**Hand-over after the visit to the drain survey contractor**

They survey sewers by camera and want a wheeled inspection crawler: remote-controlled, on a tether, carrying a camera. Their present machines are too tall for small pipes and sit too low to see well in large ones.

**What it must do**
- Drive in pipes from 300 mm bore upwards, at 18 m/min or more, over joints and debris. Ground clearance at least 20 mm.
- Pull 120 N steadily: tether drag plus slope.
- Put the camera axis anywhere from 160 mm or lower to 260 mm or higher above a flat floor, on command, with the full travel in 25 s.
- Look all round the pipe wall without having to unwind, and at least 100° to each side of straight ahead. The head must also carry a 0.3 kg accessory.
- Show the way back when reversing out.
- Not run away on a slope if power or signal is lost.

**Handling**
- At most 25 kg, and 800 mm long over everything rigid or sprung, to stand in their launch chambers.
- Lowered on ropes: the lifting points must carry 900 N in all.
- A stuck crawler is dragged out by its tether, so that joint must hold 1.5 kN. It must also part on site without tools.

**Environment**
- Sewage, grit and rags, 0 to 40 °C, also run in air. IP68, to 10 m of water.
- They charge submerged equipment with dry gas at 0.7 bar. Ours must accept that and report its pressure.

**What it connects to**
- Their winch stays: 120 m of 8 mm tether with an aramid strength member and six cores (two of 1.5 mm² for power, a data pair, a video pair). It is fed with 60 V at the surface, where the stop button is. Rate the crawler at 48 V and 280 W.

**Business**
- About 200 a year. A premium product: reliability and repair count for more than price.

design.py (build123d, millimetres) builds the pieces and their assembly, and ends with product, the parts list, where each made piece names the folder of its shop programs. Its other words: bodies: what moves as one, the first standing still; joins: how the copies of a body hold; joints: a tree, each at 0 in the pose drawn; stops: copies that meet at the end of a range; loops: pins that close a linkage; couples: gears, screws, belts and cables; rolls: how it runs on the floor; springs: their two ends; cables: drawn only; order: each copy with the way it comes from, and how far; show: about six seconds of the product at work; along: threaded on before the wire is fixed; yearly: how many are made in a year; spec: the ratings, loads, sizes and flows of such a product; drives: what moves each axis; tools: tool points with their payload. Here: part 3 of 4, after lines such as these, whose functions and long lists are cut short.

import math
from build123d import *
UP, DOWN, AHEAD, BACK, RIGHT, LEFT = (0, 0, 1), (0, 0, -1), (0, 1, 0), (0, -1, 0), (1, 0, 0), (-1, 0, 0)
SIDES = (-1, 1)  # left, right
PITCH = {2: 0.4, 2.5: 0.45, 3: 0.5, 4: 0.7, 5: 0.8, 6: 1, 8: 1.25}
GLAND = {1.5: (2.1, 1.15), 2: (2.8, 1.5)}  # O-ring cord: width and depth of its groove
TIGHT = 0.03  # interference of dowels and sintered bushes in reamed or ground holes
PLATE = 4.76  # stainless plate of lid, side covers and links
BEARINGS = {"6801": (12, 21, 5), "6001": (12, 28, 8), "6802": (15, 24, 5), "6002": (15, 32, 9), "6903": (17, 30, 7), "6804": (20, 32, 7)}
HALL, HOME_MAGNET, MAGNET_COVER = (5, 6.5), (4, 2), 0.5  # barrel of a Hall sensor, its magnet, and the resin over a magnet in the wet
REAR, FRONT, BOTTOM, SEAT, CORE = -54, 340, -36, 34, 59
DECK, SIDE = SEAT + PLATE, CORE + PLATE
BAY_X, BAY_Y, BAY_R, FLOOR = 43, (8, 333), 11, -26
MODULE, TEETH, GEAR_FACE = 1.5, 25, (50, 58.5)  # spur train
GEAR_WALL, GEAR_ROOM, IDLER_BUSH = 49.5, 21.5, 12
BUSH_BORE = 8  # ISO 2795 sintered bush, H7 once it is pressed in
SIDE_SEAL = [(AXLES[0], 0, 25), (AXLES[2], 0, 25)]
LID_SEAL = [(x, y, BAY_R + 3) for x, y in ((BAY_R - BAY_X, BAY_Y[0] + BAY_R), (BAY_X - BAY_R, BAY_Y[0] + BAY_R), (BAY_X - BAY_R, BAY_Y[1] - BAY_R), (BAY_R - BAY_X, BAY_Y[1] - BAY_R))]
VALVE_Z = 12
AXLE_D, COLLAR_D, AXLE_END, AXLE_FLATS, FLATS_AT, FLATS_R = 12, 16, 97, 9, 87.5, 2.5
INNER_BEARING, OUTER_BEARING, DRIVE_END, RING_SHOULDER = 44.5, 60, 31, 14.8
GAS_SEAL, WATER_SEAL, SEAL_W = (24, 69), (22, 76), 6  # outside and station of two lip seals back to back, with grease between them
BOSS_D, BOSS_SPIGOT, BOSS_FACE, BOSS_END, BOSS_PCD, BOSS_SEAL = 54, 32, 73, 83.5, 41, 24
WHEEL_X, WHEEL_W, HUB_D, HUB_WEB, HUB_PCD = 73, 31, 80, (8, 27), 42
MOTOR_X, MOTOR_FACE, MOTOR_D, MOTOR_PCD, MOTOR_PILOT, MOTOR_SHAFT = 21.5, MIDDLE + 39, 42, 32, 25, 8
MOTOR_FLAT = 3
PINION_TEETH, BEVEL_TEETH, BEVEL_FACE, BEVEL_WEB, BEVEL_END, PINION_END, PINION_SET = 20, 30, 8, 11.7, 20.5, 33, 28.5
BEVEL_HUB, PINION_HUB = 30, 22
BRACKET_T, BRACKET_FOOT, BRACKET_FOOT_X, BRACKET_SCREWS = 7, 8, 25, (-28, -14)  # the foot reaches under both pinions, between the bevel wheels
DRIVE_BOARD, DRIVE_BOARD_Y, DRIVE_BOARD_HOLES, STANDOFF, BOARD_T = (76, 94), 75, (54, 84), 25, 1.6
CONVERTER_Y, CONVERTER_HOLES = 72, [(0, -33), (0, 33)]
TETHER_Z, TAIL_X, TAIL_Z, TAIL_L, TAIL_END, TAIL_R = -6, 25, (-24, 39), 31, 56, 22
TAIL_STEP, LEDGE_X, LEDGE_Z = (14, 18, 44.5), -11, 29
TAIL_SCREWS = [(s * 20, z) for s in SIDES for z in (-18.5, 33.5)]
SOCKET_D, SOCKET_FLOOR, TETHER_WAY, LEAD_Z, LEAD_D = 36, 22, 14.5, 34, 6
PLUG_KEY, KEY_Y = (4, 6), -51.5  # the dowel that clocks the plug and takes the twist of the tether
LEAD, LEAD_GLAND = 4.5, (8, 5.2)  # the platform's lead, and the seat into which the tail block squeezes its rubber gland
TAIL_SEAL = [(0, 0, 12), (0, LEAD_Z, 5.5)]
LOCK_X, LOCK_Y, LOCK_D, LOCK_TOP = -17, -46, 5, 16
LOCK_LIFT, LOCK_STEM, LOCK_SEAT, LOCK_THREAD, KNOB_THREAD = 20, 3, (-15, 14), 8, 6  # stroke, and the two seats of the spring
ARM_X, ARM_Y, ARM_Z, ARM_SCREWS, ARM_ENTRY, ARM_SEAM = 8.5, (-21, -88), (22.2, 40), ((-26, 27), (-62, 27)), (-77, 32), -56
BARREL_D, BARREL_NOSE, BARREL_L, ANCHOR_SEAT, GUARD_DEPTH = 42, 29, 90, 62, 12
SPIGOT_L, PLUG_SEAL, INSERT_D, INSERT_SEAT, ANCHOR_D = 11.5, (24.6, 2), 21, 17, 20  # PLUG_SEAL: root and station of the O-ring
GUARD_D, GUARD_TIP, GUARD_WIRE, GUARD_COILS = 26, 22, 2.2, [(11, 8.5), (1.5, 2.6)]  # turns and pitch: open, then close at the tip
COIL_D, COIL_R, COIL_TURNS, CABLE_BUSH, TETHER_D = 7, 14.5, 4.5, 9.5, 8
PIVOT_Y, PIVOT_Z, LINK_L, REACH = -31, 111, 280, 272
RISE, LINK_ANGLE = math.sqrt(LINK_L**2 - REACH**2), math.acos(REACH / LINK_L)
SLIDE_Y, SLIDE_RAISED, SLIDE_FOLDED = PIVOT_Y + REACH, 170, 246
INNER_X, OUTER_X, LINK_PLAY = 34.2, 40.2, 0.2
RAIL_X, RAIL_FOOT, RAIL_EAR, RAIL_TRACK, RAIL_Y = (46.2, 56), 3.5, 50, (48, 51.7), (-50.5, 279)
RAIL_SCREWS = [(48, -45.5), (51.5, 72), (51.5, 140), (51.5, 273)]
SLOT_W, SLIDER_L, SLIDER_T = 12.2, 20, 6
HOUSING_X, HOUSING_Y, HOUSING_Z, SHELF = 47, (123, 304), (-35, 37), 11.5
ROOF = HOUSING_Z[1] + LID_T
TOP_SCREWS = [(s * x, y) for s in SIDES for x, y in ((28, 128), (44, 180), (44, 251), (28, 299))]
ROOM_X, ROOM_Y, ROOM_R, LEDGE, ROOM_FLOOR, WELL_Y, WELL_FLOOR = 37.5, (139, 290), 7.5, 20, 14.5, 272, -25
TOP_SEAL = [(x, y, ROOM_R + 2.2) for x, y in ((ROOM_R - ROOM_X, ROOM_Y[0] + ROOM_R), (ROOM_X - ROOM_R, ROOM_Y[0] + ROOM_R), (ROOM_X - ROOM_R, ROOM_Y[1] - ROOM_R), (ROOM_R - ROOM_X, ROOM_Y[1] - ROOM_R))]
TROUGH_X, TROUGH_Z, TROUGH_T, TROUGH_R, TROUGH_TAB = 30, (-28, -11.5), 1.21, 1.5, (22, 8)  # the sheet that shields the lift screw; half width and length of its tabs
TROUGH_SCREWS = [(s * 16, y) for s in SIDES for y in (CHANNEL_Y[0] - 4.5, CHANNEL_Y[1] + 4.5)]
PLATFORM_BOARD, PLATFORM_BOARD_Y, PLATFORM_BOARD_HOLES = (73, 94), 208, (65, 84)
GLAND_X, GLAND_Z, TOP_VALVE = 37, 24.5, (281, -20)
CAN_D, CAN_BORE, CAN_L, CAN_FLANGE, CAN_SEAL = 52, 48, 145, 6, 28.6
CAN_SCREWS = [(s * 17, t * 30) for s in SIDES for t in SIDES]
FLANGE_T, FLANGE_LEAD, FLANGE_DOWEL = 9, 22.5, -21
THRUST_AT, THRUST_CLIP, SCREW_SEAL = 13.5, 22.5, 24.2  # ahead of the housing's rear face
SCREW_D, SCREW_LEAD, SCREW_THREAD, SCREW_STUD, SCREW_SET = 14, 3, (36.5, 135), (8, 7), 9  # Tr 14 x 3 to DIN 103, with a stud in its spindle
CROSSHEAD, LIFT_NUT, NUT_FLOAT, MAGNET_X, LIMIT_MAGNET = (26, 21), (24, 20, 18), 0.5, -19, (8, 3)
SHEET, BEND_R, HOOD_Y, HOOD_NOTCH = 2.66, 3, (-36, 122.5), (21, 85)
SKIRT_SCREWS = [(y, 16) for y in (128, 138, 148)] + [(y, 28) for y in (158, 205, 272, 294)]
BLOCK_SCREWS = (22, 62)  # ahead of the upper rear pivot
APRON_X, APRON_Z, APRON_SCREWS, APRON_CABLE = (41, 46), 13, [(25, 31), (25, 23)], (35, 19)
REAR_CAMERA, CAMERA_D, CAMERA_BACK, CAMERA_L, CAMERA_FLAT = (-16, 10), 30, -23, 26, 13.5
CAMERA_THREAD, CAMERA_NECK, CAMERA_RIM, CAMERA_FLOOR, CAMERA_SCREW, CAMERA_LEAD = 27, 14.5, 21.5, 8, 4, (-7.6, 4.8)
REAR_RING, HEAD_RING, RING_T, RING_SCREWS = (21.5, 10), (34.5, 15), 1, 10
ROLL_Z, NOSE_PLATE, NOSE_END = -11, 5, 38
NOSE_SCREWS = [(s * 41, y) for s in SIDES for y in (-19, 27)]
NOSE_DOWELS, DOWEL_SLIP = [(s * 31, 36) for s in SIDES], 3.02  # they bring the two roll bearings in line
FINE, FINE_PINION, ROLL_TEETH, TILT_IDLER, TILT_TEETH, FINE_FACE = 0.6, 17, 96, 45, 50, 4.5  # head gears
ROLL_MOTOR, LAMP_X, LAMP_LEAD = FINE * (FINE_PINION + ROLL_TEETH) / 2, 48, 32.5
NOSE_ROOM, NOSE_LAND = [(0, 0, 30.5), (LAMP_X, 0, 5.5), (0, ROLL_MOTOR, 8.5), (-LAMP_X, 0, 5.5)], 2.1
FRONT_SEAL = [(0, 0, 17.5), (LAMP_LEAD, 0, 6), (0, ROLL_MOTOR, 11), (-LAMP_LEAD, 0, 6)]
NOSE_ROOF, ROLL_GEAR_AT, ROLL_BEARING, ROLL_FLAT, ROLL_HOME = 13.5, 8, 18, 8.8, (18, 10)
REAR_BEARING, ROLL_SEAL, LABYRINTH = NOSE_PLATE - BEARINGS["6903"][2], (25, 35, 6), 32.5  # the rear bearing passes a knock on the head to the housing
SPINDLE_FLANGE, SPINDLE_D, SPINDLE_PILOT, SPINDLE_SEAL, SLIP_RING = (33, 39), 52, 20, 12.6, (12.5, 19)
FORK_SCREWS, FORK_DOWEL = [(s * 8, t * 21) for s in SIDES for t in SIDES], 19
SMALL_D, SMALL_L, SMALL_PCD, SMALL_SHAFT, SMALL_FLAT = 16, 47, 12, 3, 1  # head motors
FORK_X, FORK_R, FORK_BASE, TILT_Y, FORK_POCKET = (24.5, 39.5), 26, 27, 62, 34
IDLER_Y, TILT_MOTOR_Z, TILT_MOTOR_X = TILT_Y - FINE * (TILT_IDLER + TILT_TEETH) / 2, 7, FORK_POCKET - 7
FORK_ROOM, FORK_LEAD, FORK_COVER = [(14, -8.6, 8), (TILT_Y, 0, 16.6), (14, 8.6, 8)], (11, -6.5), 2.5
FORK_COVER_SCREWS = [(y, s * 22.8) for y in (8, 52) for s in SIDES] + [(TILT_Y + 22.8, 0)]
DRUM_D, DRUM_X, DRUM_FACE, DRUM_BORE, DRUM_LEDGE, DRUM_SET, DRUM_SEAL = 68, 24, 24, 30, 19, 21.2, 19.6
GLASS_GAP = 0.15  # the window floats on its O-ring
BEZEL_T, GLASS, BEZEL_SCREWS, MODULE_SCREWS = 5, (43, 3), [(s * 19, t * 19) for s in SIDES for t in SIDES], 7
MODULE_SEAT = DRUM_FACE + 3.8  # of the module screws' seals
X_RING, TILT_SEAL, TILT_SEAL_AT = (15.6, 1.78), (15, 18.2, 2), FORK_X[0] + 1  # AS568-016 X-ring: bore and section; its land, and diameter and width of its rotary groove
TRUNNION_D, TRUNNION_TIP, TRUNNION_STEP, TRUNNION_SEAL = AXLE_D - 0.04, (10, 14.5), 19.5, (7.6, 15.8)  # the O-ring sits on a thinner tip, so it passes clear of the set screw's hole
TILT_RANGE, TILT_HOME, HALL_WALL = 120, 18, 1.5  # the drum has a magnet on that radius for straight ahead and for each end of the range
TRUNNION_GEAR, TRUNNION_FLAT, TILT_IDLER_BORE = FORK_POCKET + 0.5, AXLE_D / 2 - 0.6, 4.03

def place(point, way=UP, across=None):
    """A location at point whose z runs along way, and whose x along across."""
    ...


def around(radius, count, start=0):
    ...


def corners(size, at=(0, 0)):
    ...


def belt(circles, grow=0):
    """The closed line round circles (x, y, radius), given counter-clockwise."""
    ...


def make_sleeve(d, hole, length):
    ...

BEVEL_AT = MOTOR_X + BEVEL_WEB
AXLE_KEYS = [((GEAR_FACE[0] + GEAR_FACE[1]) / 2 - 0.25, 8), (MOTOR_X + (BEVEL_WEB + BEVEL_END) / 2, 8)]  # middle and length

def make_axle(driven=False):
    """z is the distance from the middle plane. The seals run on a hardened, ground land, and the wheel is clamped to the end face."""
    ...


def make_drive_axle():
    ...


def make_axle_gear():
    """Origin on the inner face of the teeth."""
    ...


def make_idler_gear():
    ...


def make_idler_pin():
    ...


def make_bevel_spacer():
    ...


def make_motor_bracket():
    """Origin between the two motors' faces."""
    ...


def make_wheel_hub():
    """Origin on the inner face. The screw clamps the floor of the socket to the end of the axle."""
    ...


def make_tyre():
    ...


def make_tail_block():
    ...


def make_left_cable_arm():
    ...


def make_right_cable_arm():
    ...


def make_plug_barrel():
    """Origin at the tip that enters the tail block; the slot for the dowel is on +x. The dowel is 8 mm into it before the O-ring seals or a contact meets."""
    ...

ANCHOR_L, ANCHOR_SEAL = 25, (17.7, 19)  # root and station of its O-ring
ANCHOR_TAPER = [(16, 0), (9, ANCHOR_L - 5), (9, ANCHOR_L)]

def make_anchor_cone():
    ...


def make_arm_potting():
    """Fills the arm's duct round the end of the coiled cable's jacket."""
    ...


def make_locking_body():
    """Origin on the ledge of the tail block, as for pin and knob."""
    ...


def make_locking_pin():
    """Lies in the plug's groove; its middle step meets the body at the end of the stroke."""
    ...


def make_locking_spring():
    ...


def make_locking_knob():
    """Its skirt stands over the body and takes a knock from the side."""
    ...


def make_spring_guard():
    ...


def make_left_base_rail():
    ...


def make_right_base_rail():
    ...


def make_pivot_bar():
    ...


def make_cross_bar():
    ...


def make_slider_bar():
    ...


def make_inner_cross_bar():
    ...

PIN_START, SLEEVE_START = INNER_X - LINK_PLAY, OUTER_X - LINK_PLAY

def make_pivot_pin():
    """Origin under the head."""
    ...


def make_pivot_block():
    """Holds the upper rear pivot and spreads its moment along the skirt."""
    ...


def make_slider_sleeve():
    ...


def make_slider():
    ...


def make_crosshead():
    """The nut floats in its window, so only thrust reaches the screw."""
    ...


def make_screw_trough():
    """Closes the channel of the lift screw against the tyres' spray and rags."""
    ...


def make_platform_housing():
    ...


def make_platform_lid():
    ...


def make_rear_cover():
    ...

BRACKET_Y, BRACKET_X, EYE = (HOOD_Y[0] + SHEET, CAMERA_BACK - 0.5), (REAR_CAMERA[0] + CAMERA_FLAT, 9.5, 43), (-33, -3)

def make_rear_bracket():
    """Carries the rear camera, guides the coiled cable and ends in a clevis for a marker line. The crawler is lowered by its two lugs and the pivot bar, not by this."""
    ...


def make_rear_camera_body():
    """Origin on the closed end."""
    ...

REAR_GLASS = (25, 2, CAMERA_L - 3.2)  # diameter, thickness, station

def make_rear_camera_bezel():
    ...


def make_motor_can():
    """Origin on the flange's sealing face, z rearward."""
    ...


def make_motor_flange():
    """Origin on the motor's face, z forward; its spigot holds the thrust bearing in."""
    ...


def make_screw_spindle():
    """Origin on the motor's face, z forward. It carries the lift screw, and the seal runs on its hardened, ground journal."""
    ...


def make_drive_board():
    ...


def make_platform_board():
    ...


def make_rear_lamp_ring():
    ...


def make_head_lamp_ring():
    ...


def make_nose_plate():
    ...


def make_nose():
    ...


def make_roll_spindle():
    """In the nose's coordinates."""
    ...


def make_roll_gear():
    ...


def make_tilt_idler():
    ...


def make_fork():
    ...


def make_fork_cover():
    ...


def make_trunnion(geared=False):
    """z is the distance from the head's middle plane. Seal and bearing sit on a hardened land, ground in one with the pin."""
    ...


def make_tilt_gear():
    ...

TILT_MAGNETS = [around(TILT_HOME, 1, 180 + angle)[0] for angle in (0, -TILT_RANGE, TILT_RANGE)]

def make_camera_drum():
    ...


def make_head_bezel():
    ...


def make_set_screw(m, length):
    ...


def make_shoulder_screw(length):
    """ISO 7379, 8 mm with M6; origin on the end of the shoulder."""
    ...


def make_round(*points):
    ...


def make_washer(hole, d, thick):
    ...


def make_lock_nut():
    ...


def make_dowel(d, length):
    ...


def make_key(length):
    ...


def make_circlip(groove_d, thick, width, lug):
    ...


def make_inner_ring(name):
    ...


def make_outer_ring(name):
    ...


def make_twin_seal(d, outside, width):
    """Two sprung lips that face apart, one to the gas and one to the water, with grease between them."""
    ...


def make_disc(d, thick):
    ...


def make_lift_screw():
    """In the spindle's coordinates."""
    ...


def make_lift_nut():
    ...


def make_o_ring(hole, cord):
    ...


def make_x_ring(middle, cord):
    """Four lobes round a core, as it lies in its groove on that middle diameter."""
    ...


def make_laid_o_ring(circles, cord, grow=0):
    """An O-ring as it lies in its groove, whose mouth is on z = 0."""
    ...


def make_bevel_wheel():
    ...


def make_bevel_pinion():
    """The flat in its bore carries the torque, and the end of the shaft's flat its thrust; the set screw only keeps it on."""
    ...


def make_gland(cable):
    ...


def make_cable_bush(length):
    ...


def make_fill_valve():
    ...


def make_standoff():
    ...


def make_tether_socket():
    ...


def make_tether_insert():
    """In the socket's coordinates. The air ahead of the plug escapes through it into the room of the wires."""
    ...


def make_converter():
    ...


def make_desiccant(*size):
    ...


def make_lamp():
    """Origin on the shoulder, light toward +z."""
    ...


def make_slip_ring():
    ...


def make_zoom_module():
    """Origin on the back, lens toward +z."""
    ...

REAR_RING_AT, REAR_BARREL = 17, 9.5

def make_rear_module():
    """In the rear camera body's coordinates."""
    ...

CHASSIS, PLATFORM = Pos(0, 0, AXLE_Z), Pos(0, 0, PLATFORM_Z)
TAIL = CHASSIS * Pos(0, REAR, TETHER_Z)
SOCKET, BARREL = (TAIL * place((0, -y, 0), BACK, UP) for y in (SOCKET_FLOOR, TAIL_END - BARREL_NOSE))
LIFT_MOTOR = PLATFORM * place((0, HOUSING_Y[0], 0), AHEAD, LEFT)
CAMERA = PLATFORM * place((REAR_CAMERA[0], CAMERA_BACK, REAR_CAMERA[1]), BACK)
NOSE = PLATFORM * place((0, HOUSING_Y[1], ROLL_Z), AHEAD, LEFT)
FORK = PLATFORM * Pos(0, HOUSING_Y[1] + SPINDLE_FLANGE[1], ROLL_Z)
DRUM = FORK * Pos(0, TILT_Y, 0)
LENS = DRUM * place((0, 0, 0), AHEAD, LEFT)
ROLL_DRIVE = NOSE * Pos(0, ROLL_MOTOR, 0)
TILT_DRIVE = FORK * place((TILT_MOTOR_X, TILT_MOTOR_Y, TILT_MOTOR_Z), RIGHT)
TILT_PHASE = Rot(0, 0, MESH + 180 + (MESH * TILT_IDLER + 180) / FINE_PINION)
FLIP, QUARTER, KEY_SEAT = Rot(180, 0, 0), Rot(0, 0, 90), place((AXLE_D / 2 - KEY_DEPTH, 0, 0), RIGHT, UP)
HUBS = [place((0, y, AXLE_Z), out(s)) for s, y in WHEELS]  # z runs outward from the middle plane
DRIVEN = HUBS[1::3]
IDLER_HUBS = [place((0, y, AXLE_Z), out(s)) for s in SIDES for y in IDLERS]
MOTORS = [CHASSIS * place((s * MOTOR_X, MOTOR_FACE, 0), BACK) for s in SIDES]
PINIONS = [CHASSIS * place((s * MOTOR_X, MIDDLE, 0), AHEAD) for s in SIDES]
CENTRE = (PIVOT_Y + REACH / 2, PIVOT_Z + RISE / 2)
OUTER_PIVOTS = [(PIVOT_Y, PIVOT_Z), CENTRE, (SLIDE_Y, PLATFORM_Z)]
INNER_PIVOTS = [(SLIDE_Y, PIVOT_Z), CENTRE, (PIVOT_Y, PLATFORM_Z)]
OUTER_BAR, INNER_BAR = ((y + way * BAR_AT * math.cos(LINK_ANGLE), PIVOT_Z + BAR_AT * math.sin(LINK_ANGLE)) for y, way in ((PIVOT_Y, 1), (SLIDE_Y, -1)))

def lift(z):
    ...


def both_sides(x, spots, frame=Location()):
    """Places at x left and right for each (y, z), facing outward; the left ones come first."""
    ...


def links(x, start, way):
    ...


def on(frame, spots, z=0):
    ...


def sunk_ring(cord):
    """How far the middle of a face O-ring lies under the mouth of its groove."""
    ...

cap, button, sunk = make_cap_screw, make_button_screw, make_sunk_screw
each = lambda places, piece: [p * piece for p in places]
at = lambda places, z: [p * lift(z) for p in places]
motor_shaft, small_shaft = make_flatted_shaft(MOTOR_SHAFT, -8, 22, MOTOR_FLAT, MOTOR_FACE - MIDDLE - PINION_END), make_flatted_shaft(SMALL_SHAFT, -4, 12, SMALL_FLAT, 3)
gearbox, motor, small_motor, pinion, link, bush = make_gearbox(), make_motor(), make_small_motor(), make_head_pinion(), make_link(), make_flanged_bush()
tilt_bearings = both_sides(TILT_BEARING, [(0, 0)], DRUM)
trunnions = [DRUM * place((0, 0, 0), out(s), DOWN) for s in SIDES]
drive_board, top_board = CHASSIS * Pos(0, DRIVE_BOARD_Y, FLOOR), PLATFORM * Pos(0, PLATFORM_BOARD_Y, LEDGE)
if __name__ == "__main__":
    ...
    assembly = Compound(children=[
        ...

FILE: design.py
        *each([p for p in HUBS if p not in DRIVEN], make_axle()),  # Axle
        *each(DRIVEN, make_drive_axle()),  # Drive axle
        *each([p * KEY_SEAT for p in at(HUBS, AXLE_KEYS[0][0])], make_key(AXLE_KEYS[0][1])),  # Gear key
        *each(at(HUBS, GEAR_FACE[0]), make_axle_gear()),  # Axle gear
        *each(at(HUBS, INNER_BEARING), make_inner_ring("6801")),  # Wall bearing inner
        *each(at(HUBS, INNER_BEARING), make_outer_ring("6801")),  # Wall bearing outer
        *each(at(HUBS, OUTER_BEARING), make_inner_ring("6001")),  # Boss bearing inner
        *each(at(HUBS, OUTER_BEARING), make_outer_ring("6001")),  # Boss bearing outer
        *each(at(IDLER_HUBS, BAY_X + 0.5), make_idler_pin()),  # Idler pin
        *each(at(IDLER_HUBS, GEAR_FACE[0]), make_idler_gear()),  # Idler gear
        *each(at(IDLER_HUBS, GEAR_FACE[0] + 0.25), make_sleeve(IDLER_BUSH + TIGHT, BUSH_BORE + 0.02, 8)),  # Idler bush
        *each([p * KEY_SEAT for p in at(DRIVEN, AXLE_KEYS[1][0])], make_key(AXLE_KEYS[1][1])),  # Bevel key
        *each(at(DRIVEN, MOTOR_X + BEVEL_END), make_bevel_spacer()),  # Bevel spacer
        *each(at(DRIVEN, MOTOR_X), make_bevel_wheel()),  # Bevel wheel
        *each(at(DRIVEN, BEVEL_AT - 1), make_circlip(11.5, 1, 1.8, 3.3)),  # Bevel circlip
        CHASSIS * Pos(0, MOTOR_FACE, 0) * make_motor_bracket(),  # Motor bracket-1
        *each(on(CHASSIS, [(0, MOTOR_FACE + y) for y in BRACKET_SCREWS], FLOOR + BRACKET_FOOT), cap(4, 14)),  # Bracket screw
        *each([*MOTORS, LIFT_MOTOR], gearbox),  # Gearbox
        *each([*MOTORS, LIFT_MOTOR], motor),  # Motor
        *each([*MOTORS, LIFT_MOTOR], motor_shaft),  # Motor shaft
        *each([p for m in MOTORS for p in on(m, around(MOTOR_PCD / 2, 4, 45), BRACKET_T)] + on(LIFT_MOTOR, around(MOTOR_PCD / 2, 4, 45), 4.5), cap(4, 12)),  # Motor screw
        *each(PINIONS, make_bevel_pinion()),  # Bevel pinion
        *each([p * place((9, 0, PINION_SET), RIGHT) for p in PINIONS], make_set_screw(4, 6)),  # Shaft set screw
        *each(at(HUBS, WHEEL_X), make_wheel_hub()),  # Wheel hub
        *each(at(HUBS, WHEEL_X), make_tyre()),  # Tyre
        *each(at(HUBS, WHEEL_X + HUB_WEB[1]), make_washer(6.4, 18, 1.6)),  # Wheel washer
        *each(at(HUBS, WHEEL_X + HUB_WEB[1] + 1.6), button(6, 12)),  # Wheel screw
        CHASSIS * Pos(0, CONVERTER_Y, FLOOR) * make_converter(),  # Converter-1
        *each(on(CHASSIS * Pos(0, CONVERTER_Y, FLOOR), CONVERTER_HOLES, 2), cap(3, 8)),  # Converter screw
        *each(on(drive_board, corners(DRIVE_BOARD_HOLES)), make_standoff()),  # Standoff
        drive_board * lift(STANDOFF) * make_drive_board(),  # Drive board-1
        *each(on(drive_board, corners(DRIVE_BOARD_HOLES), STANDOFF + BOARD_T) + on(top_board, corners(PLATFORM_BOARD_HOLES), BOARD_T), cap(3, 6)),  # Board screw
        CHASSIS * Pos(BAY_X - 12, DRIVE_BOARD_Y, FLOOR) * make_desiccant(20, 60, 10),  # Desiccant-1
        *each([CHASSIS * place((0, FRONT, VALVE_Z), AHEAD), PLATFORM * place((HOUSING_X, *TOP_VALVE), RIGHT)], make_fill_valve()),  # Fill valve
        TAIL * make_tail_block(),  # Tail block-1
        TAIL * place((0, 0, 0), AHEAD, LEFT) * make_laid_o_ring(TAIL_SEAL, 1.5),  # Tail O-ring-1
        *each([TAIL * place((x, 4 - TAIL_L, z), BACK) for x, z in TAIL_SCREWS], cap(4, 35)),  # Tail screw
        TAIL * Pos(0, KEY_Y, TAIL_R - PLUG_KEY[1]) * make_dowel(*PLUG_KEY),  # Plug key-1
        TAIL * make_left_cable_arm(),  # Left cable arm-1
        TAIL * make_right_cable_arm(),  # Right cable arm-1
        TAIL * place((TAIL_X, *ARM_SCREWS[0]), RIGHT) * cap(4, 50),  # Arm bolt-1
        TAIL * place((ARM_X - 3, *ARM_SCREWS[1]), RIGHT) * cap(3, 12),  # Arm screw-1
        TAIL * make_arm_potting(),  # Arm potting-1
        TAIL * place((0, LEAD_GLAND[1], LEAD_Z), BACK) * make_washer(LEAD, LEAD_GLAND[0], 6),  # Lead gland-1
        SOCKET * make_tether_socket(),  # Tether socket-1
        SOCKET * make_tether_insert(),  # Plug insert-1
        BARREL * make_plug_barrel(),  # Plug barrel-1
        BARREL * lift(PLUG_SEAL[1] + GLAND[2][0] / 2) * make_o_ring(PLUG_SEAL[0], 2),  # Plug O-ring-1
        BARREL * lift(ANCHOR_SEAT - ANCHOR_L) * make_anchor_cone(),  # Anchor cone-1
        BARREL * lift(ANCHOR_SEAT - ANCHOR_L + ANCHOR_SEAL[1] + GLAND[1.5][0] / 2) * make_o_ring(ANCHOR_SEAL[0], 1.5),  # Anchor O-ring-1
        BARREL * lift(ANCHOR_SEAT - ANCHOR_L) * make_round((TETHER_D, 0), *ANCHOR_TAPER, (TETHER_D, ANCHOR_L)),  # Potting-1
        TAIL * place((ARM_X, *ARM_ENTRY), RIGHT) * make_cable_bush(5),  # Cable bush-1
        PLATFORM * place((APRON_CABLE[0], BRACKET_Y[1], APRON_CABLE[1]), AHEAD) * make_cable_bush(12),  # Apron bush-1
        BARREL * lift(BARREL_L - GUARD_DEPTH + GUARD_WIRE / 2) * make_spring_guard(),  # Spring guard-1
        TAIL * Pos(LOCK_X, LOCK_Y, LEDGE_Z) * make_locking_body(),  # Locking pin body-1
        TAIL * Pos(LOCK_X, LOCK_Y, LEDGE_Z) * make_locking_pin(),  # Locking pin-1
        TAIL * Pos(LOCK_X, LOCK_Y, LEDGE_Z + LOCK_SEAT[0]) * make_locking_spring(),  # Locking spring-1
        TAIL * Pos(LOCK_X, LOCK_Y, LEDGE_Z) * make_locking_knob(),  # Locking knob-1
        CHASSIS * lift(DECK) * make_left_base_rail(),  # Left base rail-1
        CHASSIS * lift(DECK) * make_right_base_rail(),  # Right base rail-1
        *each(on(CHASSIS, [(s * x, y) for s in SIDES for x, y in RAIL_SCREWS[1:]], DECK + RAIL_FOOT), cap(4, 16)),  # Rail screw
        *each(on(CHASSIS, [(s * RAIL_SCREWS[0][0], RAIL_SCREWS[0][1]) for s in SIDES], DECK + RAIL_FOOT), cap(4, 10)),  # Rail end screw
        *each(links(OUTER_X, OUTER_PIVOTS[0], 1) + links(INNER_X, INNER_PIVOTS[0], -1), link),  # Link
        *each(both_sides(OUTER_X + PLATE, OUTER_PIVOTS) + both_sides(INNER_X + PLATE, INNER_PIVOTS), bush),  # Link bush
        place((0, *OUTER_PIVOTS[0]), RIGHT) * make_pivot_bar(),  # Pivot bar-1
        place((0, *OUTER_BAR), RIGHT) * make_cross_bar(),  # Cross bar-1
        place((0, *INNER_PIVOTS[0]), RIGHT) * make_slider_bar(),  # Slider bar-1
        place((0, *INNER_BAR), RIGHT) * make_inner_cross_bar(),  # Inner cross bar-1

        *each(both_sides(OUTER_X + PLATE, [OUTER_BAR]) + both_sides(INNER_X + PLATE, [INNER_BAR]), button(5, 12)),  # Bar screw
        *each(both_sides(SLEEVE_START, OUTER_PIVOTS[:1]), make_shoulder_screw(10)),  # Base pivot screw
        *each(both_sides(PIN_START, [CENTRE]) + both_sides(SLEEVE_START, OUTER_PIVOTS[2:]), make_shoulder_screw(12)),  # Pivot screw
        *each(both_sides(PIN_START, INNER_PIVOTS[:1]), make_shoulder_screw(20)),  # Slider screw
        *each([p * FLIP for p in both_sides(PIN_START, [CENTRE])], make_washer(6.4, 12, 1.6)),  # Centre washer
        *each([p * FLIP for p in both_sides(PIN_START - 1.6, [CENTRE])], make_lock_nut()),  # Centre nut
        *each(both_sides(SLEEVE_START, INNER_PIVOTS[:1]), make_slider_sleeve()),  # Slider sleeve
        *each(both_sides(RAIL_TRACK[0], INNER_PIVOTS[:1]) + both_sides(SLEEVE_START + 12 - SLIDER_T, OUTER_PIVOTS[2:]), make_slider()),  # Slider
        *each(both_sides(PIN_START, INNER_PIVOTS[2:]), make_pivot_pin()),  # Pivot pin
        *each(both_sides(OUTER_X, INNER_PIVOTS[2:]), make_pivot_block()),  # Pivot block
        *each(both_sides(HOUSING_X + SHEET, [(PIVOT_Y + y, 0) for y in BLOCK_SCREWS], PLATFORM), sunk(4, 8)),  # Block screw
        *each(both_sides(HOUSING_X + SHEET, INNER_PIVOTS[2:]), cap(5, 10)),  # Ear screw
        PLATFORM * Pos(0, SLIDE_Y, 0) * make_crosshead(),  # Crosshead-1
        PLATFORM * Pos(0, SLIDE_Y, 0) * make_lift_nut(),  # Lift nut-1
        PLATFORM * Pos(MAGNET_X, SLIDE_Y, CROSSHEAD[1] / 2 - LIMIT_MAGNET[1] - MAGNET_COVER) * make_disc(*LIMIT_MAGNET),  # Limit magnet-1
        PLATFORM * make_screw_trough(),  # Screw trough-1
        *each([p * FLIP for p in on(PLATFORM, TROUGH_SCREWS, TROUGH_Z[0] - TROUGH_T)], button(3, 6)),  # Trough screw
        PLATFORM * make_platform_housing(),  # Platform housing-1
        PLATFORM * lift(HOUSING_Z[1]) * make_platform_lid(),  # Platform lid-1
        PLATFORM * lift(HOUSING_Z[1]) * make_laid_o_ring(TOP_SEAL, 1.5),  # Top O-ring-1
        *each(on(PLATFORM, TOP_SCREWS, ROOF), sunk(3, 10)),  # Top screw
        top_board * make_platform_board(),  # Platform board-1
        LIFT_MOTOR * make_motor_flange(),  # Motor flange-1
        PLATFORM * Pos(0, (WELL_Y + ROOM_Y[1]) / 2, WELL_FLOOR) * make_desiccant(50, 14, 8),  # Platform desiccant-1
        LIFT_MOTOR * make_screw_spindle(),  # Screw spindle-1
        LIFT_MOTOR * place((MOTOR_FLAT + 6, 0, SCREW_SET), RIGHT) * make_set_screw(5, 6),  # Spindle set screw-1
        LIFT_MOTOR * make_lift_screw(),  # Lift screw-1
        LIFT_MOTOR * lift(THRUST_AT) * make_inner_ring("6002"),  # Thrust bearing inner-1
        LIFT_MOTOR * lift(THRUST_AT) * make_outer_ring("6002"),  # Thrust bearing outer-1
        LIFT_MOTOR * lift(THRUST_CLIP + 0.05) * make_circlip(14.3, 1, 2.2, 3.6),  # Thrust circlip-1
        LIFT_MOTOR * Pos(0, FLANGE_LEAD, 0) * make_washer(2.8, 4, ROOM_Y[0] - HOUSING_Y[0]),  # Lift sleeve-1
        LIFT_MOTOR * lift(SCREW_SEAL) * make_twin_seal(BEARINGS["6002"][0], 26, 7),  # Screw seal-1
        *each([LIFT_MOTOR * Pos(0, FLANGE_DOWEL, FLANGE_T - 4), NOSE * Pos(FORK_DOWEL, 0, SPINDLE_FLANGE[1] - 4.5)], make_dowel(3, 8)),  # Short dowel
        PLATFORM * place((0, HOUSING_Y[0], 0), BACK) * make_motor_can(),  # Motor can-1
        LIFT_MOTOR * lift(-sunk_ring(1.5)) * make_o_ring(2 * CAN_SEAL - 1.5, 1.5),  # Can O-ring-1
        *each([PLATFORM * place((x, HOUSING_Y[0] - CAN_FLANGE, z), BACK) for x, z in CAN_SCREWS], cap(4, 14)),  # Can screw
        PLATFORM * place((GLAND_X, HOUSING_Y[0], GLAND_Z), BACK) * make_gland(COIL_D),  # Coil gland-1
        PLATFORM * place((-GLAND_X, HOUSING_Y[0], GLAND_Z), BACK) * make_gland(3),  # Camera gland-1
        PLATFORM * make_rear_cover(),  # Rear cover-1
        *each(both_sides(HOUSING_X + SHEET, SKIRT_SCREWS, PLATFORM), cap(4, 8)),  # Skirt screw
        PLATFORM * make_rear_bracket(),  # Rear bracket-1
        *each([PLATFORM * place((x, HOOD_Y[0], z), BACK) for x, z in APRON_SCREWS], button(3, 10)),  # Apron screw
        PLATFORM * place((BRACKET_X[0], *EYE), RIGHT) * make_dowel(4, 12),  # Rope pin-1
        CAMERA * make_rear_camera_body(),  # Rear camera body-1
        CAMERA * Pos(*CAMERA_LEAD, 0) * make_washer(3, 5.5, 5),  # Lead seal-1
        CAMERA * make_rear_camera_bezel(),  # Rear camera bezel-1
        CAMERA * lift(CAMERA_NECK + GLAND[1.5][0] / 2) * make_o_ring(CAMERA_THREAD + 0.1 - 2 * GLAND[1.5][1], 1.5),  # Rear camera O-ring-1
        CAMERA * lift(REAR_GLASS[2]) * make_round((0, 0), (REAR_GLASS[0], 0), REAR_GLASS[:2], (0, REAR_GLASS[1])),  # Rear window-1
        CAMERA * make_rear_module(),  # Rear camera module-1
        CAMERA * lift(REAR_RING_AT) * make_rear_lamp_ring(),  # Rear lamp ring-1
        PLATFORM * place((BRACKET_X[1], CAMERA_BACK - CAMERA_SCREW, REAR_CAMERA[1]), RIGHT) * cap(3, 20),  # Camera screw-1
        NOSE * make_laid_o_ring(FRONT_SEAL, 1.5),  # Front O-ring-1
        NOSE * lift(REAR_BEARING - 9) * make_washer(3, 12, 8),  # Spindle lead bush-1
        NOSE * make_nose_plate(),  # Nose plate-1
        *each(on(NOSE, NOSE_DOWELS, -5), make_dowel(3, 16)),  # Nose dowel
        *each(on(NOSE, around(LAMP_LEAD, 2), NOSE_PLATE - 19), make_washer(3, 5, 19)),  # Lamp sleeve
        NOSE * make_nose(),  # Nose-1
        NOSE * lift(NOSE_PLATE) * Rot(0, 180, 0) * make_laid_o_ring(NOSE_ROOM, 1.5, NOSE_LAND),  # Nose O-ring-1
        *each(on(NOSE, NOSE_SCREWS, NOSE_END - 6), cap(4, 40)),  # Nose screw
        *each(on(NOSE, around(LAMP_X, 2), NOSE_END - 5), make_lamp()),  # Lamp
        *each(on(NOSE, around(LAMP_X, 2), NOSE_END - 2), make_round((0, 0), (15, 0), (15, 1.8), (0, 1.8))),  # Lamp lens
        *each([ROLL_DRIVE, TILT_DRIVE], small_motor),  # Head motor
        *each([ROLL_DRIVE * QUARTER, TILT_DRIVE * TILT_PHASE], small_shaft),  # Head motor shaft
        *each([ROLL_DRIVE * QUARTER * lift(ROLL_GEAR_AT), TILT_DRIVE * TILT_PHASE * lift(TRUNNION_GEAR - TILT_MOTOR_X)], pinion),  # Head pinion
        *each([p for m in (ROLL_DRIVE, TILT_DRIVE) for p in on(m, around(SMALL_PCD / 2, 2), 2.8)], cap(2, 6)),  # Head motor screw
        NOSE * lift(ROLL_BEARING) * make_inner_ring("6804"),  # Roll bearing inner-1
        NOSE * lift(ROLL_BEARING) * make_outer_ring("6804"),  # Roll bearing outer-1
        NOSE * lift(REAR_BEARING) * make_inner_ring("6903"),  # Rear roll bearing inner-1
        NOSE * lift(REAR_BEARING) * make_outer_ring("6903"),  # Rear roll bearing outer-1
        NOSE * make_roll_spindle(),  # Roll spindle-1
        NOSE * lift(LABYRINTH - ROLL_SEAL[2]) * make_twin_seal(*ROLL_SEAL),  # Roll seal-1
        *each([NOSE * Pos(*ROLL_HOME, 0), DRUM * place((-FORK_X[0] - HALL_WALL, -TILT_HOME, 0), LEFT)], make_disc(*HALL)),  # Home sensor
        *each([NOSE * Pos(*ROLL_HOME, ROLL_GEAR_AT), *[DRUM * place((MAGNET_COVER - DRUM_X, y, z), RIGHT) for y, z in TILT_MAGNETS]], make_disc(*HOME_MAGNET)),  # Home magnet
        NOSE * lift(ROLL_GEAR_AT) * make_roll_gear(),  # Roll gear-1
        NOSE * lift(ROLL_GEAR_AT - 1.2) * make_circlip(19, 1.2, 2.6, 4),  # Spindle circlip-1
        NOSE * lift(SPINDLE_FLANGE[1] - SLIP_RING[1] - 2) * make_slip_ring(),  # Slip ring-1
        NOSE * lift(SPINDLE_FLANGE[1] - SLIP_RING[1] - 7.1) * make_round((0, 0), (5, 0), (5, 5), (0, 5)),  # Slip ring core-1
        FORK * make_fork(),  # Fork-1
        NOSE * lift(SPINDLE_FLANGE[1] + sunk_ring(1.5)) * make_o_ring(2 * SPINDLE_SEAL - 1.5, 1.5),  # Fork O-ring-1
        *each([FORK * place((x, FORK_BASE - 3, z), AHEAD) for x, z in FORK_SCREWS], cap(3, 30)),  # Fork screw
        FORK * place((TRUNNION_GEAR + FINE_FACE - 10, IDLER_Y, 0), RIGHT) * make_dowel(4, 10),  # Tilt idler pin-1
        FORK * place((TRUNNION_GEAR, IDLER_Y, 0), RIGHT) * make_tilt_idler(),  # Tilt idler-1
        trunnions[0] * make_trunnion(),  # Trunnion-1
        trunnions[1] * make_tilt_gear(),  # Tilt gear-1
        *each(at(trunnions, TRUNNION_SEAL[1] + GLAND[1.5][0] / 2), make_o_ring(TRUNNION_SEAL[0], 1.5)),  # Trunnion O-ring
        *each(at(trunnions, TILT_SEAL_AT + TILT_SEAL[2] / 2), make_x_ring(sum(TILT_SEAL[:2]) / 2, X_RING[1])),  # Tilt seal
        *each(tilt_bearings, make_inner_ring("6802")),  # Tilt bearing inner
        *each(tilt_bearings, make_outer_ring("6802")),  # Tilt bearing outer
        *each([DRUM * place((s * DRUM_SET, 0, -TRUNNION_FLAT - 8), DOWN) for s in SIDES], make_set_screw(3, 8)),  # Drum set screw
        *each(both_sides(FORK_X[1], [(0, 0)], FORK), make_fork_cover()),  # Fork cover
        *each(both_sides(FORK_X[1], [(0, 0)], FORK), make_laid_o_ring(FORK_ROOM, 1.5, 2.1)),  # Fork cover O-ring
        *each(both_sides(FORK_X[1] + FORK_COVER, FORK_COVER_SCREWS, FORK), button(2.5, 8)),  # Fork cover screw
        DRUM * make_camera_drum(),  # Camera drum-1
        LENS * lift(-DRUM_FACE) * make_zoom_module(),  # Zoom module-1
        LENS * lift(2 - DRUM_FACE) * make_washer(24, 27, 15),  # Head desiccant-1
        *each([DRUM * place((s * MODULE_SCREWS, -MODULE_SEAT, 0), BACK) for s in SIDES], make_washer(3.1, 6.4, 1.2)),  # Module seal
        *each([DRUM * place((s * MODULE_SCREWS, -MODULE_SEAT - 1.2, 0), BACK) for s in SIDES], cap(2.5, 8)),  # Module screw
        LENS * lift(DRUM_LEDGE) * make_head_lamp_ring(),  # Head lamp ring-1
        *each(on(LENS, around(RING_SCREWS, 2), DRUM_LEDGE + RING_T), cap(2, 4)),  # Ring screw
        LENS * lift(DRUM_FACE + GLASS_GAP - sunk_ring(1.5)) * make_o_ring(2 * DRUM_SEAL - 1.5, 1.5),  # Window O-ring-1
        LENS * lift(DRUM_FACE + GLASS_GAP) * make_round((0, 0), (GLASS[0], 0), GLASS, (0, GLASS[1])),  # Head window-1
        LENS * lift(DRUM_FACE) * make_head_bezel(),  # Head bezel-1
        *each(on(LENS, BEZEL_SCREWS, DRUM_FACE + BEZEL_T - 2.5), cap(2.5, 8)),  # Bezel screw
    ])


# The product

ALU, STAINLESS, HARD_STAINLESS, GEAR_STEEL = "aluminium 6061-T6", "stainless steel 304", "stainless steel 420", "case-hardening steel 16MnCr5"
BLASTED, GREY, BRIGHT = "#b9b4bb satin anodised aluminium", "#6e6b70 grey anodised aluminium", "stainless steel"


def made(material, finish, *names, **more):
    return {n: {"folder": n.lower().replace(" ", "_"), "material": material, "finish": finish, **more} for n in names}


def bought(what, *names, **more):
    return {n: {"bought": what, **more} for n in names}


def fastener(what, *names):
    return bought(what, *names, finish=BRIGHT)


def unit(what, material, finish, grams, *names, **more):
    return bought(what, *names, material=material, finish=finish, grams=grams, **more)


def thread(d, pitch, start, end, male=False):
    return {"male": male, "d": d, "pitch": pitch, "from": start, "to": end}


def stem(d, pitch, length):
    return [thread(d, pitch, (0, 0, 0), (0, 0, -length), True)]


def holes(m, spots, z0, z1):
    return [thread(m, PITCH[m], (x, y, z0), (x, y, z1)) for x, y in spots]


def ring_of(hole, cord, *names):
    return bought(f"ORING {hole:g}x{cord:g}", *names, material="rubber NBR", finish="black rubber")


def laid_ring(circles, cord, name, grow=0):
    length = belt(circles, grow).length
    return unit(f"O-ring NBR 70, {length / math.pi - cord:.0f} x {cord:g}, laid in its groove", "rubber NBR", "black rubber", round(length * cord**2 / 1000, 1), name)


def shoulder(length, name):
    return unit(f"shoulder screw 8 x {length}, M6, ISO 7379, stainless A2", STAINLESS, BRIGHT, round(7.2 + 0.39 * length, 1), name, threads=[thread(6, 1, (0, 0, -2.6), (0, 0, -11), True)])


def lip_seal(sizes, kind, grams, name):
    return unit(f"rotary shaft seal {' x '.join(map(str, sizes))}, {kind}, stainless spring, for 5 bar, nbr", "rubber NBR", "black rubber", grams, name)


WHEEL_MOTOR = "planetary gear motor 42 mm, 24 V, 63:1, 90 rpm, 3.3 N m, ball-bearing shaft for 400 N radial, Hall encoder with side-entry socket"
HEAD_MOTOR = "planetary gear motor 16 mm, 12 V, 30 rpm, 0.15 N m, with overload slip clutch and encoder"
SCREW_UNIT = "lead screw Tr 14 x 3, rolled stainless, end turned to an M8 stud, with self-lubricating polymer block nut and a wiper at each end"
SLIP_UNIT, LAMP_UNIT = "capsule slip ring 12.5 mm, 12 ways, 2 A", "LED lamp M16 x 1.5, 24 V 10 W, IP68, with its sealing ring"
PIECES = {
    **made(ALU, BLASTED, "Chassis", "Tail block", "Left cable arm", "Right cable arm", "Motor bracket", "Rear bracket", "Motor flange", "Fork", "Fork cover", "Camera drum", "Head bezel"),
    **made(ALU, "aluminium", "Axle boss", "Wheel hub", "Left base rail", "Right base rail", "Pivot block"),
    **made(ALU, GREY, "Platform housing", "Platform lid", "Motor can", "Nose plate", "Nose"),
    **made(ALU, GREY, "Rear camera body", threads=[thread(CAMERA_THREAD, 1, (0, 0, CAMERA_RIM), (0, 0, CAMERA_NECK + GLAND[1.5][0]), True)]),
    **made(ALU, "aluminium", "Rear camera bezel", threads=[thread(CAMERA_THREAD, 1, (0, 0, CAMERA_NECK + GLAND[1.5][0]), (0, 0, REAR_GLASS[2] - 2))]),
    **made(STAINLESS, "#6a666b dark brushed stainless steel", "Chassis lid"),
    **made(STAINLESS, "#98939b brushed stainless steel", "Rear cover"),
    **made(STAINLESS, BRIGHT, "Side cover", "Left lifting lug", "Right lifting lug", "Lug spacer", "Bevel spacer", "Screw trough", "Plug barrel", "Spring guard", "Link", "Pivot bar", "Cross bar",
           "Slider bar", "Inner cross bar", "Pivot pin", "Slider sleeve", "Crosshead"),
    **made(HARD_STAINLESS, BRIGHT, "Axle", "Drive axle", "Screw spindle", "Roll spindle", "Trunnion", "Tilt gear"),
    **made(STAINLESS, BRIGHT, "Locking pin body", threads=[thread(8, 1, (0, 0, -LOCK_THREAD), (0, 0, -1.5), True)]), **made(STAINLESS, BRIGHT, "Locking spring"),
    **made(STAINLESS, BRIGHT, "Locking pin", threads=[thread(LOCK_STEM, PITCH[LOCK_STEM], (0, 0, LOCK_TOP + KNOB_THREAD), (0, 0, LOCK_TOP), True)]),
    **made(ALU, "#151515 black anodised aluminium", "Locking knob", threads=holes(LOCK_STEM, [(0, 0)], LOCK_TOP, LOCK_TOP + KNOB_THREAD)),
    **made(GEAR_STEEL, "steel", "Axle gear", "Idler gear", "Idler pin"),
    **made("brass C360", "brass", "Anchor cone", "Roll gear", "Head pinion", "Tilt idler"),
    **made("acetal (POM)", "black plastic", "Slider"),
    **made("rubber NBR", "black rubber", "Tyre"),
    **made("FR4", "green", "Drive board", "Platform board"),
    **made("FR4", "white", "Rear lamp ring", "Head lamp ring"),
    **fastener("ISO10642 M4x8", "Block screw"), **fastener("ISO10642 M4x12", "Lid screw"), **fastener("ISO10642 M4x20", "Lug screw"), **fastener("ISO10642 M3x10", "Boss screw", "Top screw"),
    **fastener("ISO4762 M4x12", "Cover screw", "Motor screw"), **fastener("ISO4762 M4x8", "Skirt screw"), **fastener("ISO4762 M4x10", "Rail end screw"),
    **fastener("ISO4762 M4x14", "Can screw", "Bracket screw"), **fastener("ISO4762 M4x16", "Rail screw"), **fastener("ISO4762 M4x35", "Tail screw"), **fastener("ISO4762 M4x40", "Nose screw"),
    **fastener("ISO4762 M4x50", "Arm bolt"), **fastener("ISO4762 M5x10", "Ear screw"), **fastener("ISO7380 M6x12", "Wheel screw"), **fastener("ISO4762 M3x6", "Board screw"),
    **fastener("ISO4762 M3x8", "Converter screw"), **fastener("ISO4762 M3x12", "Arm screw"), **fastener("ISO4762 M3x20", "Camera screw"), **fastener("ISO4762 M3x30", "Fork screw"),
    **fastener("ISO4762 M2.5x8", "Module screw", "Bezel screw"), **fastener("ISO4762 M2x6", "Head motor screw"), **fastener("ISO4762 M2x4", "Ring screw"),
    **fastener("ISO7380 M5x12", "Bar screw"), **fastener("ISO7380 M3x6", "Trough screw"), **fastener("ISO7380 M3x10", "Apron screw"), **fastener("ISO7380 M2.5x8", "Fork cover screw"),
    **fastener("ISO4026 M4x6", "Shaft set screw"), **fastener("ISO4026 M3x8", "Drum set screw"), **fastener("ISO7089 M6", "Centre washer"), **fastener("ISO7040 M6", "Centre nut"),
    **fastener("ISO2338 3x8", "Short dowel"), **fastener("ISO2338 3x16", "Nose dowel"), **fastener("ISO2338 4x12", "Rope pin"), **fastener("ISO2338 4x6", "Plug key"), **fastener("ISO4026 M5x6", "Spindle set screw"),
    **shoulder(10, "Base pivot screw"), **shoulder(12, "Pivot screw"), **shoulder(20, "Slider screw"),
    **unit("large washer ISO7093 M6, 18 x 1.6, stainless A2", STAINLESS, BRIGHT, 2.8, "Wheel washer"),
    **unit("hardened dowel pin 4 m6 x 10, steel, ISO 8734", "hardened steel, 60 HRC", "ground steel", 1, "Tilt idler pin"),
    **unit("parallel key DIN6885 A 4 x 4 x 8, steel C45", "steel C45", "bright steel", 0.9, "Gear key", "Bevel key"),
    **unit("shaft circlip DIN 471 12 x 1, groove 11.5 x 1.1", "spring steel", "blackened spring steel", 0.5, "Bevel circlip", flexible=True),
    **unit("shaft circlip DIN 471 15 x 1, groove 14.3 x 1.1", "spring steel", "blackened spring steel", 0.7, "Thrust circlip", flexible=True),
    **unit("shaft circlip DIN 471 20 x 1.2, groove 19 x 1.3", "spring steel", "blackened spring steel", 1.3, "Spindle circlip", flexible=True),
    **unit("sintered bronze bush 8 x 12 x 8", "sintered bronze SINT-A50, oil-soaked", "bronze", 3.3, "Idler bush"),
    **unit("flanged plain bush 8 x 10 x 5.5, flange 15, plastic", "acetal with solid lubricant", "dark grey plastic", 0.37, "Link bush"),
    **bought("BEARING 6801", "Wall bearing inner", "Wall bearing outer"), **bought("BEARING 6802", "Tilt bearing inner", "Tilt bearing outer"), **bought("BEARING 6001", "Boss bearing inner", "Boss bearing outer"),
    **bought("BEARING 6002", "Thrust bearing inner", "Thrust bearing outer"), **bought("BEARING 6804", "Roll bearing inner", "Roll bearing outer"), **bought("BEARING 6903", "Rear roll bearing inner", "Rear roll bearing outer"),
    **unit("neodymium magnet 8 x 3, plastic-coated", "neodymium", "black plastic", 1.1, "Limit magnet"), **unit("neodymium magnet 4 x 2, plastic-coated", "neodymium", "black plastic", 0.2, "Home magnet"),
    **unit("linear Hall sensor in a 5 x 6.5 barrel, 3.3 V, with three leads", "PBT-GF30", "black plastic", 0.4, "Home sensor"),
    **lip_seal((AXLE_D, GAS_SEAL[0], SEAL_W), "pressure type BABSL", 4.3, "Axle seal"), **lip_seal((AXLE_D, WATER_SEAL[0], SEAL_W), "pressure type BABSL", 3.5, "Outer axle seal"),
    **lip_seal((15, 26, 7), "two opposed lips", 5.5, "Screw seal"), **lip_seal(ROLL_SEAL, "two opposed lips", 6.5, "Roll seal"),
    **unit(f"X-ring seal (four-lobed O-ring) AS568-016, {X_RING[0]:g} x {X_RING[1]:g}, NBR 70, greased", "rubber NBR", "black rubber", 0.2, "Tilt seal"),
    **unit(SCREW_UNIT, STAINLESS, BRIGHT, 99, "Lift screw", threads=[thread(SCREW_STUD[0], PITCH[SCREW_STUD[0]], (0, 0, SCREW_THREAD[0]), (0, 0, SCREW_THREAD[0] - SCREW_STUD[1]), True)]),
    **unit(SCREW_UNIT, "acetal (POM)", "yellow plastic", 8, "Lift nut"),
    **ring_of(2 * BOSS_SEAL - 1.5, 1.5, "Boss O-ring"), **ring_of(24, 2, "Plug O-ring"), **ring_of(55.5, 1.5, "Can O-ring"), **ring_of(24.5, 1.5, "Rear camera O-ring"),
    **ring_of(17.5, 1.5, "Anchor O-ring"), **ring_of(23.5, 1.5, "Fork O-ring"), **ring_of(7.5, 1.5, "Trunnion O-ring"), **ring_of(37.5, 1.5, "Window O-ring"),
    **laid_ring(LID_SEAL, 2, "Lid O-ring"), **laid_ring(SIDE_SEAL, 2, "Side O-ring"), **laid_ring(TAIL_SEAL, 1.5, "Tail O-ring"), **laid_ring(TOP_SEAL, 1.5, "Top O-ring"),
    **laid_ring(FRONT_SEAL, 1.5, "Front O-ring"), **laid_ring(NOSE_ROOM, 1.5, "Nose O-ring", NOSE_LAND), **laid_ring(FORK_ROOM, 1.5, "Fork cover O-ring", 2.1),
    **unit(WHEEL_MOTOR, "steel and zinc", "steel", 350, "Gearbox", threads=holes(4, around(MOTOR_PCD / 2, 4, 45), 0, -8)),
    **unit(WHEEL_MOTOR, "zinc steel", "grey zinc steel", 352, "Motor"), **unit(WHEEL_MOTOR, "steel C45", "steel", 11.8, "Motor shaft"),
    **unit(HEAD_MOTOR, "steel", "steel", 42, "Head motor", threads=holes(2, around(SMALL_PCD / 2, 2), 0, -4)), **unit(HEAD_MOTOR, "steel", "steel", 1, "Head motor shaft"),
    **unit("straight bevel gear, module 1.5, 30 teeth, hardened, supplied with bore 12, keyway and hub 30 faced to a mounting distance of 20.5", "steel C45, hardened", "blackened steel", 62, "Bevel wheel"),
    **unit("straight bevel gear, module 1.5, 20 teeth, hardened, supplied with a D bore 8 x 7 and an M4 hole", "steel C45, hardened", "blackened steel", 48, "Bevel pinion",
           threads=[thread(4, 0.7, (PINION_HUB / 2, 0, PINION_SET), (MOTOR_FLAT, 0, PINION_SET))]),
    **unit("isolated DC converter, quarter brick on a base plate, 36 to 75 V in, 24 V 12.5 A out", "aluminium", "black plastic", 85, "Converter"),
    **unit("male-female hexagon standoff M3 x 25 + 6, 5.5 across flats, brass", "brass", "brass", 5.5, "Standoff", threads=stem(3, 0.5, 6) + holes(3, [(0, 0)], STANDOFF, STANDOFF - 6)),
    **unit("silica gel pack 10 g, self-adhesive", "paper", "white paper", 10, "Desiccant"), **unit("silica gel pack 5 g, self-adhesive", "paper", "white paper", 5, "Platform desiccant"),
    **unit("desiccant strip 75 x 15 x 1.5, self-adhesive", "paper", "white paper", 2, "Head desiccant"),
    **unit("tank valve M8 x 1 with seal and cap", "brass", "nickel", 9, "Fill valve", threads=stem(8, 1, 6)),
    **unit("cable gland M12 x 1.5 with O-ring, IP68, for 3 to 7 mm, nickel-plated brass", "brass", "nickel", 14, "Coil gland", "Camera gland", threads=stem(12, 1.5, 7)),
    **unit("rubber cable bush 7 x 9.5 x 5 with collar", "rubber NBR", "black rubber", 0.3, "Cable bush"), **unit("rubber cable bush 7 x 9.5 x 12 with collar", "rubber NBR", "black rubber", 0.6, "Apron bush"),
    **unit("gland sealing insert 3 x 5.5 x 5, nbr", "rubber NBR", "black rubber", 0.1, "Lead seal"),
    **unit("epoxy potting resin", "epoxy resin", "black plastic", 2, "Potting"), **unit("polyurethane potting resin", "polyurethane resin", "black plastic", 1.3, "Arm potting"),
    **unit("gland sealing insert 4.5 x 8 x 6, nbr", "rubber NBR", "black rubber", 0.25, "Lead gland"), **unit("slit rubber cable bush 3 x 12 x 8", "rubber NBR", "black rubber", 1, "Spindle lead bush"),
    **unit("slit silicone sleeving 2.8 x 4, cut to 16", "silicone", "white rubber", 0.1, "Lift sleeve"), **unit("slit silicone sleeving 3 x 5, cut to 19", "silicone", "white rubber", 0.3, "Lamp sleeve"),
    **unit("bonded seal M2.5, 3.1 x 6.4 x 1.2, stainless with nbr lip", STAINLESS, BRIGHT, 0.2, "Module seal"),
    **unit("sealed bulkhead socket M16 x 1.5 with O-ring, six pins, 10 A, with a key that can be turned to position", "brass", "nickel", 28, "Tether socket", threads=stem(16, 1.5, 10)),
    **unit("plug insert, six contacts, keyed, 10 A", "PBT-GF30", "black plastic", 8, "Plug insert"),
    **unit(LAMP_UNIT, "aluminium", "aluminium", 12, "Lamp", threads=stem(16, 1.5, 10)), **unit(LAMP_UNIT, "glass", "white", 1, "Lamp lens"),
    **unit(SLIP_UNIT, "PBT-GF30", "black plastic", 7, "Slip ring"), **unit(SLIP_UNIT, "PBT-GF30", "black plastic", 1, "Slip ring core"),
    **unit("zoom camera module 24 mm, 10 x, 12 V 2.5 W", "aluminium", "black plastic", 45, "Zoom module",
           threads=holes(2.5, around(MODULE_SCREWS, 2), 0, 4) + holes(2, around(RING_SCREWS, 2), DRUM_FACE + DRUM_LEDGE, DRUM_FACE + DRUM_LEDGE - 4)),
    **unit("miniature camera module 22 mm, 12 V 1 W", "ABS", "black plastic", 8, "Rear camera module"),
    **unit("sapphire window 43 x 3", "glass", "clear", 17, "Head window"), **unit("glass window 25 x 2", "glass", "clear", 2.5, "Rear window"),
}


def copies(name, *numbers):
    return [f"{name}-{n}" for n in numbers or (1,)]


def run(name, first, last):
    return copies(name, *range(first, last + 1))


def one(*names, n=1):
    return [f"{name}-{n}" for name in names]


def bearing(name, n=1):
    return one(f"{name} inner", f"{name} outer", n=n)


def spot(frame, x=0, y=0, z=0):
    return [round(v, 3) for v in (frame * Pos(x, y, z)).position]


HANDS = {-1: "left", 1: "right"}
WHEEL_NAMES = [f"{HANDS[s]} {row}" for s in SIDES for row in ("rear wheel", "drive", "front wheel")]
AXLE_COPIES = ["Axle-1", "Drive axle-1", "Axle-2", "Axle-3", "Drive axle-2", "Axle-4"]
ON_PLATFORM = [
    *one("Platform housing", "Platform lid", "Top O-ring", "Platform board", "Motor flange", "Thrust bearing outer", "Screw seal", "Short dowel", "Motor can", "Can O-ring", "Coil gland", "Camera gland", "Rear cover",
         "Rear bracket", "Rope pin", "Lead seal", "Rear camera body", "Rear camera bezel", "Rear camera O-ring", "Rear window", "Rear camera module", "Rear lamp ring", "Camera screw", "Front O-ring", "Nose plate", "Nose",
         "Nose O-ring", "Head motor", "Slip ring core", "Apron bush", "Lift sleeve", "Spindle lead bush", "Screw trough", "Platform desiccant", "Roll bearing outer", "Rear roll bearing outer", "Roll seal", "Home sensor"),
    *one("Gearbox", "Motor", n=3), "Fill valve-2", *run("Motor screw", 9, 12), *run("Board screw", 5, 8), *run("Top screw", 1, 8), *run("Can screw", 1, 4), *run("Skirt screw", 1, 2 * len(SKIRT_SCREWS)), *run("Nose screw", 1, 4),
    *run("Trough screw", 1, 4), *run("Block screw", 1, 4), *[c for n in (1, 2) for c in one("Pivot pin", "Pivot block", "Lamp sleeve", "Ear screw", "Apron screw", "Nose dowel", "Lamp", "Lamp lens", "Head motor screw", n=n)]]

BODIES = {
    "frame": ["Chassis-1"],
    **{name: [axle, *one("Gear key", "Axle gear", "Wall bearing inner", "Boss bearing inner", "Wheel hub", "Tyre", "Wheel washer", "Wheel screw", n=n),
              *(one("Bevel key", "Bevel spacer", "Bevel wheel", "Bevel circlip", n=axle[-1]) if "Drive" in axle else [])] for n, (name, axle) in enumerate(zip(WHEEL_NAMES, AXLE_COPIES), 1)},
    **{f"idler {n}": one("Idler gear", "Idler bush", n=n) for n in range(1, 13)},
    **{f"{HANDS[s]} motor": one("Motor shaft", "Bevel pinion", "Shaft set screw", n=n) for n, s in enumerate(SIDES, 1)},
    "outer links": [*run("Link", 1, 2), *run("Link bush", 1, 6), "Cross bar-1", *run("Bar screw", 1, 2)],
    "inner links": [*run("Link", 3, 4), *run("Link bush", 7, 12), "Inner cross bar-1", *run("Bar screw", 3, 4), *[c for n in (1, 2) for c in one("Pivot screw", "Centre washer", "Centre nut", n=n)]],
    "foot": ["Slider bar-1", *[c for n in (1, 2) for c in one("Slider screw", "Slider sleeve", "Slider", n=n)]],
    "platform": ON_PLATFORM,
    "crosshead": [*one("Crosshead", "Lift nut", "Limit magnet"), *run("Pivot screw", 3, 4)],
    **{f"{HANDS[s]} shoe": copies("Slider", n) for n, s in enumerate(SIDES, 3)},
    "lift screw": [*one("Screw spindle", "Spindle set screw", "Lift screw", "Thrust bearing inner", "Thrust circlip"), "Motor shaft-3"],
    "roll motor": one("Head motor shaft", "Head pinion"),
    "fork": [*one("Roll spindle", "Roll bearing inner", "Rear roll bearing inner", "Roll gear", "Home magnet", "Spindle circlip", "Slip ring", "Fork", "Fork O-ring", "Tilt idler pin"),
             *one("Head motor", "Short dowel", "Home sensor", n=2), *run("Head motor screw", 3, 4),
             *run("Fork screw", 1, 4), *run("Fork cover screw", 1, 10), *[c for n in (1, 2) for c in one("Tilt seal", "Tilt bearing outer", "Fork cover", "Fork cover O-ring", n=n)]],
    "tilt motor": one("Head motor shaft", "Head pinion", n=2),
    "tilt idler": ["Tilt idler-1"],
    "plug lock": one("Locking pin", "Locking knob"),
    "camera": [*one("Camera drum", "Trunnion", "Tilt gear", "Zoom module", "Head lamp ring", "Window O-ring", "Head window", "Head bezel", "Head desiccant"), *run("Trunnion O-ring", 1, 2), *run("Home magnet", 2, 4), *run("Bezel screw", 1, 4),
               *[c for n in (1, 2) for c in one("Tilt bearing inner", "Drum set screw", "Module seal", "Module screw", "Ring screw", n=n)]],
}
THREAD_LOCKED = [  # with a locking adhesive that a key can undo: what turns, swings or reverses
    *zip(run("Wheel screw", 1, 6), AXLE_COPIES), *zip(run("Shaft set screw", 1, 2), run("Bevel pinion", 1, 2)), *zip(run("Ear screw", 1, 2), run("Pivot pin", 1, 2)),
    *[(screw, host) for screws, host in ((run("Base pivot screw", 1, 2), "Pivot bar-1"), (run("Slider screw", 1, 2), "Slider bar-1"), (run("Pivot screw", 3, 4), "Crosshead-1"),
                                         (run("Drum set screw", 1, 2), "Camera drum-1"), (one("Spindle set screw", "Lift screw"), "Screw spindle-1"), (["Locking knob-1"], "Locking pin-1")) for screw in screws],
]
JOINS = [
    *[[f"Idler pin-{n}", "Chassis-1", "press"] for n in range(1, 13)], *[[f"Idler bush-{n}", f"Idler gear-{n}", "press"] for n in range(1, 13)],
    *[[seal, f"Axle boss-{n}", "press"] for n in range(1, 7) for seal in one("Axle seal", "Outer axle seal", n=n)], *[[f"Tyre-{n}", f"Wheel hub-{n}", "overmould"] for n in range(1, 7)],
    *[[f"Link bush-{n}", f"Link-{(n + 2) // 3}", "press"] for n in range(1, 13)], *[[f"Nose dowel-{n}", "Platform housing-1", "press"] for n in (1, 2)],
    *[[f"Head pinion-{n}", f"Head motor shaft-{n}", "glue"] for n in (1, 2)], *[[f"Lamp lens-{n}", f"Lamp-{n}", "glue"] for n in (1, 2)],
    ["Desiccant-1", "Chassis-1", "glue"], ["Plug insert-1", "Plug barrel-1", "glue"], ["Spring guard-1", "Plug barrel-1", "glue"], ["Potting-1", "Anchor cone-1", "glue"], ["Arm potting-1", "Left cable arm-1", "glue"],
    ["Cable bush-1", "Right cable arm-1", "glue"], ["Apron bush-1", "Rear bracket-1", "glue"], ["Lead seal-1", "Rear camera body-1", "glue"], ["Limit magnet-1", "Crosshead-1", "glue"],
    ["Screw seal-1", "Platform housing-1", "press"], ["Short dowel-1", "Platform housing-1", "press"], ["Short dowel-2", "Roll spindle-1", "press"], ["Rope pin-1", "Rear bracket-1", "press"],
    ["Rear window-1", "Rear camera bezel-1", "glue"], ["Rear camera module-1", "Rear camera body-1", "glue"], ["Rear lamp ring-1", "Rear camera module-1", "glue"],
    *[[sleeve, "Platform housing-1", "glue"] for sleeve in (*one("Lift sleeve", "Spindle lead bush"), *run("Lamp sleeve", 1, 2))], ["Slip ring-1", "Roll spindle-1", "glue"], ["Tilt idler pin-1", "Fork-1", "press"],
    ["Plug key-1", "Tail block-1", "press"], ["Anchor cone-1", "Plug barrel-1", "glue"], ["Roll seal-1", "Nose-1", "press"],
    ["Home sensor-1", "Nose plate-1", "glue"], ["Home sensor-2", "Fork-1", "glue"], ["Home magnet-1", "Roll gear-1", "glue"], *[[magnet, "Camera drum-1", "glue"] for magnet in run("Home magnet", 2, 4)],
    ["Platform desiccant-1", "Platform housing-1", "glue"], ["Head desiccant-1", "Zoom module-1", "glue"],
    *[[*pair, "glue"] for pair in THREAD_LOCKED],
]


def hinge(name, base, at, axis, moves=None, **more):
    return {"name": name, "type": "hinge", "on": base, "moves": moves or name, "at": at, "axis": axis, **more}


def slide(name, base, at, moves=None):
    return {**hinge(name, base, at, AHEAD, moves, range=STROKE), "type": "slide"}


def link_turn(reach):
    """How far the links have turned from the pose as drawn when their ends are that far apart along y."""
    return round(math.degrees(math.acos(reach / LINK_L) - LINK_ANGLE), 2)


STROKE = [SLIDE_RAISED - SLIDE_Y, SLIDE_FOLDED - SLIDE_Y]
SWING = [link_turn(REACH + travel) for travel in STROKE[::-1]]
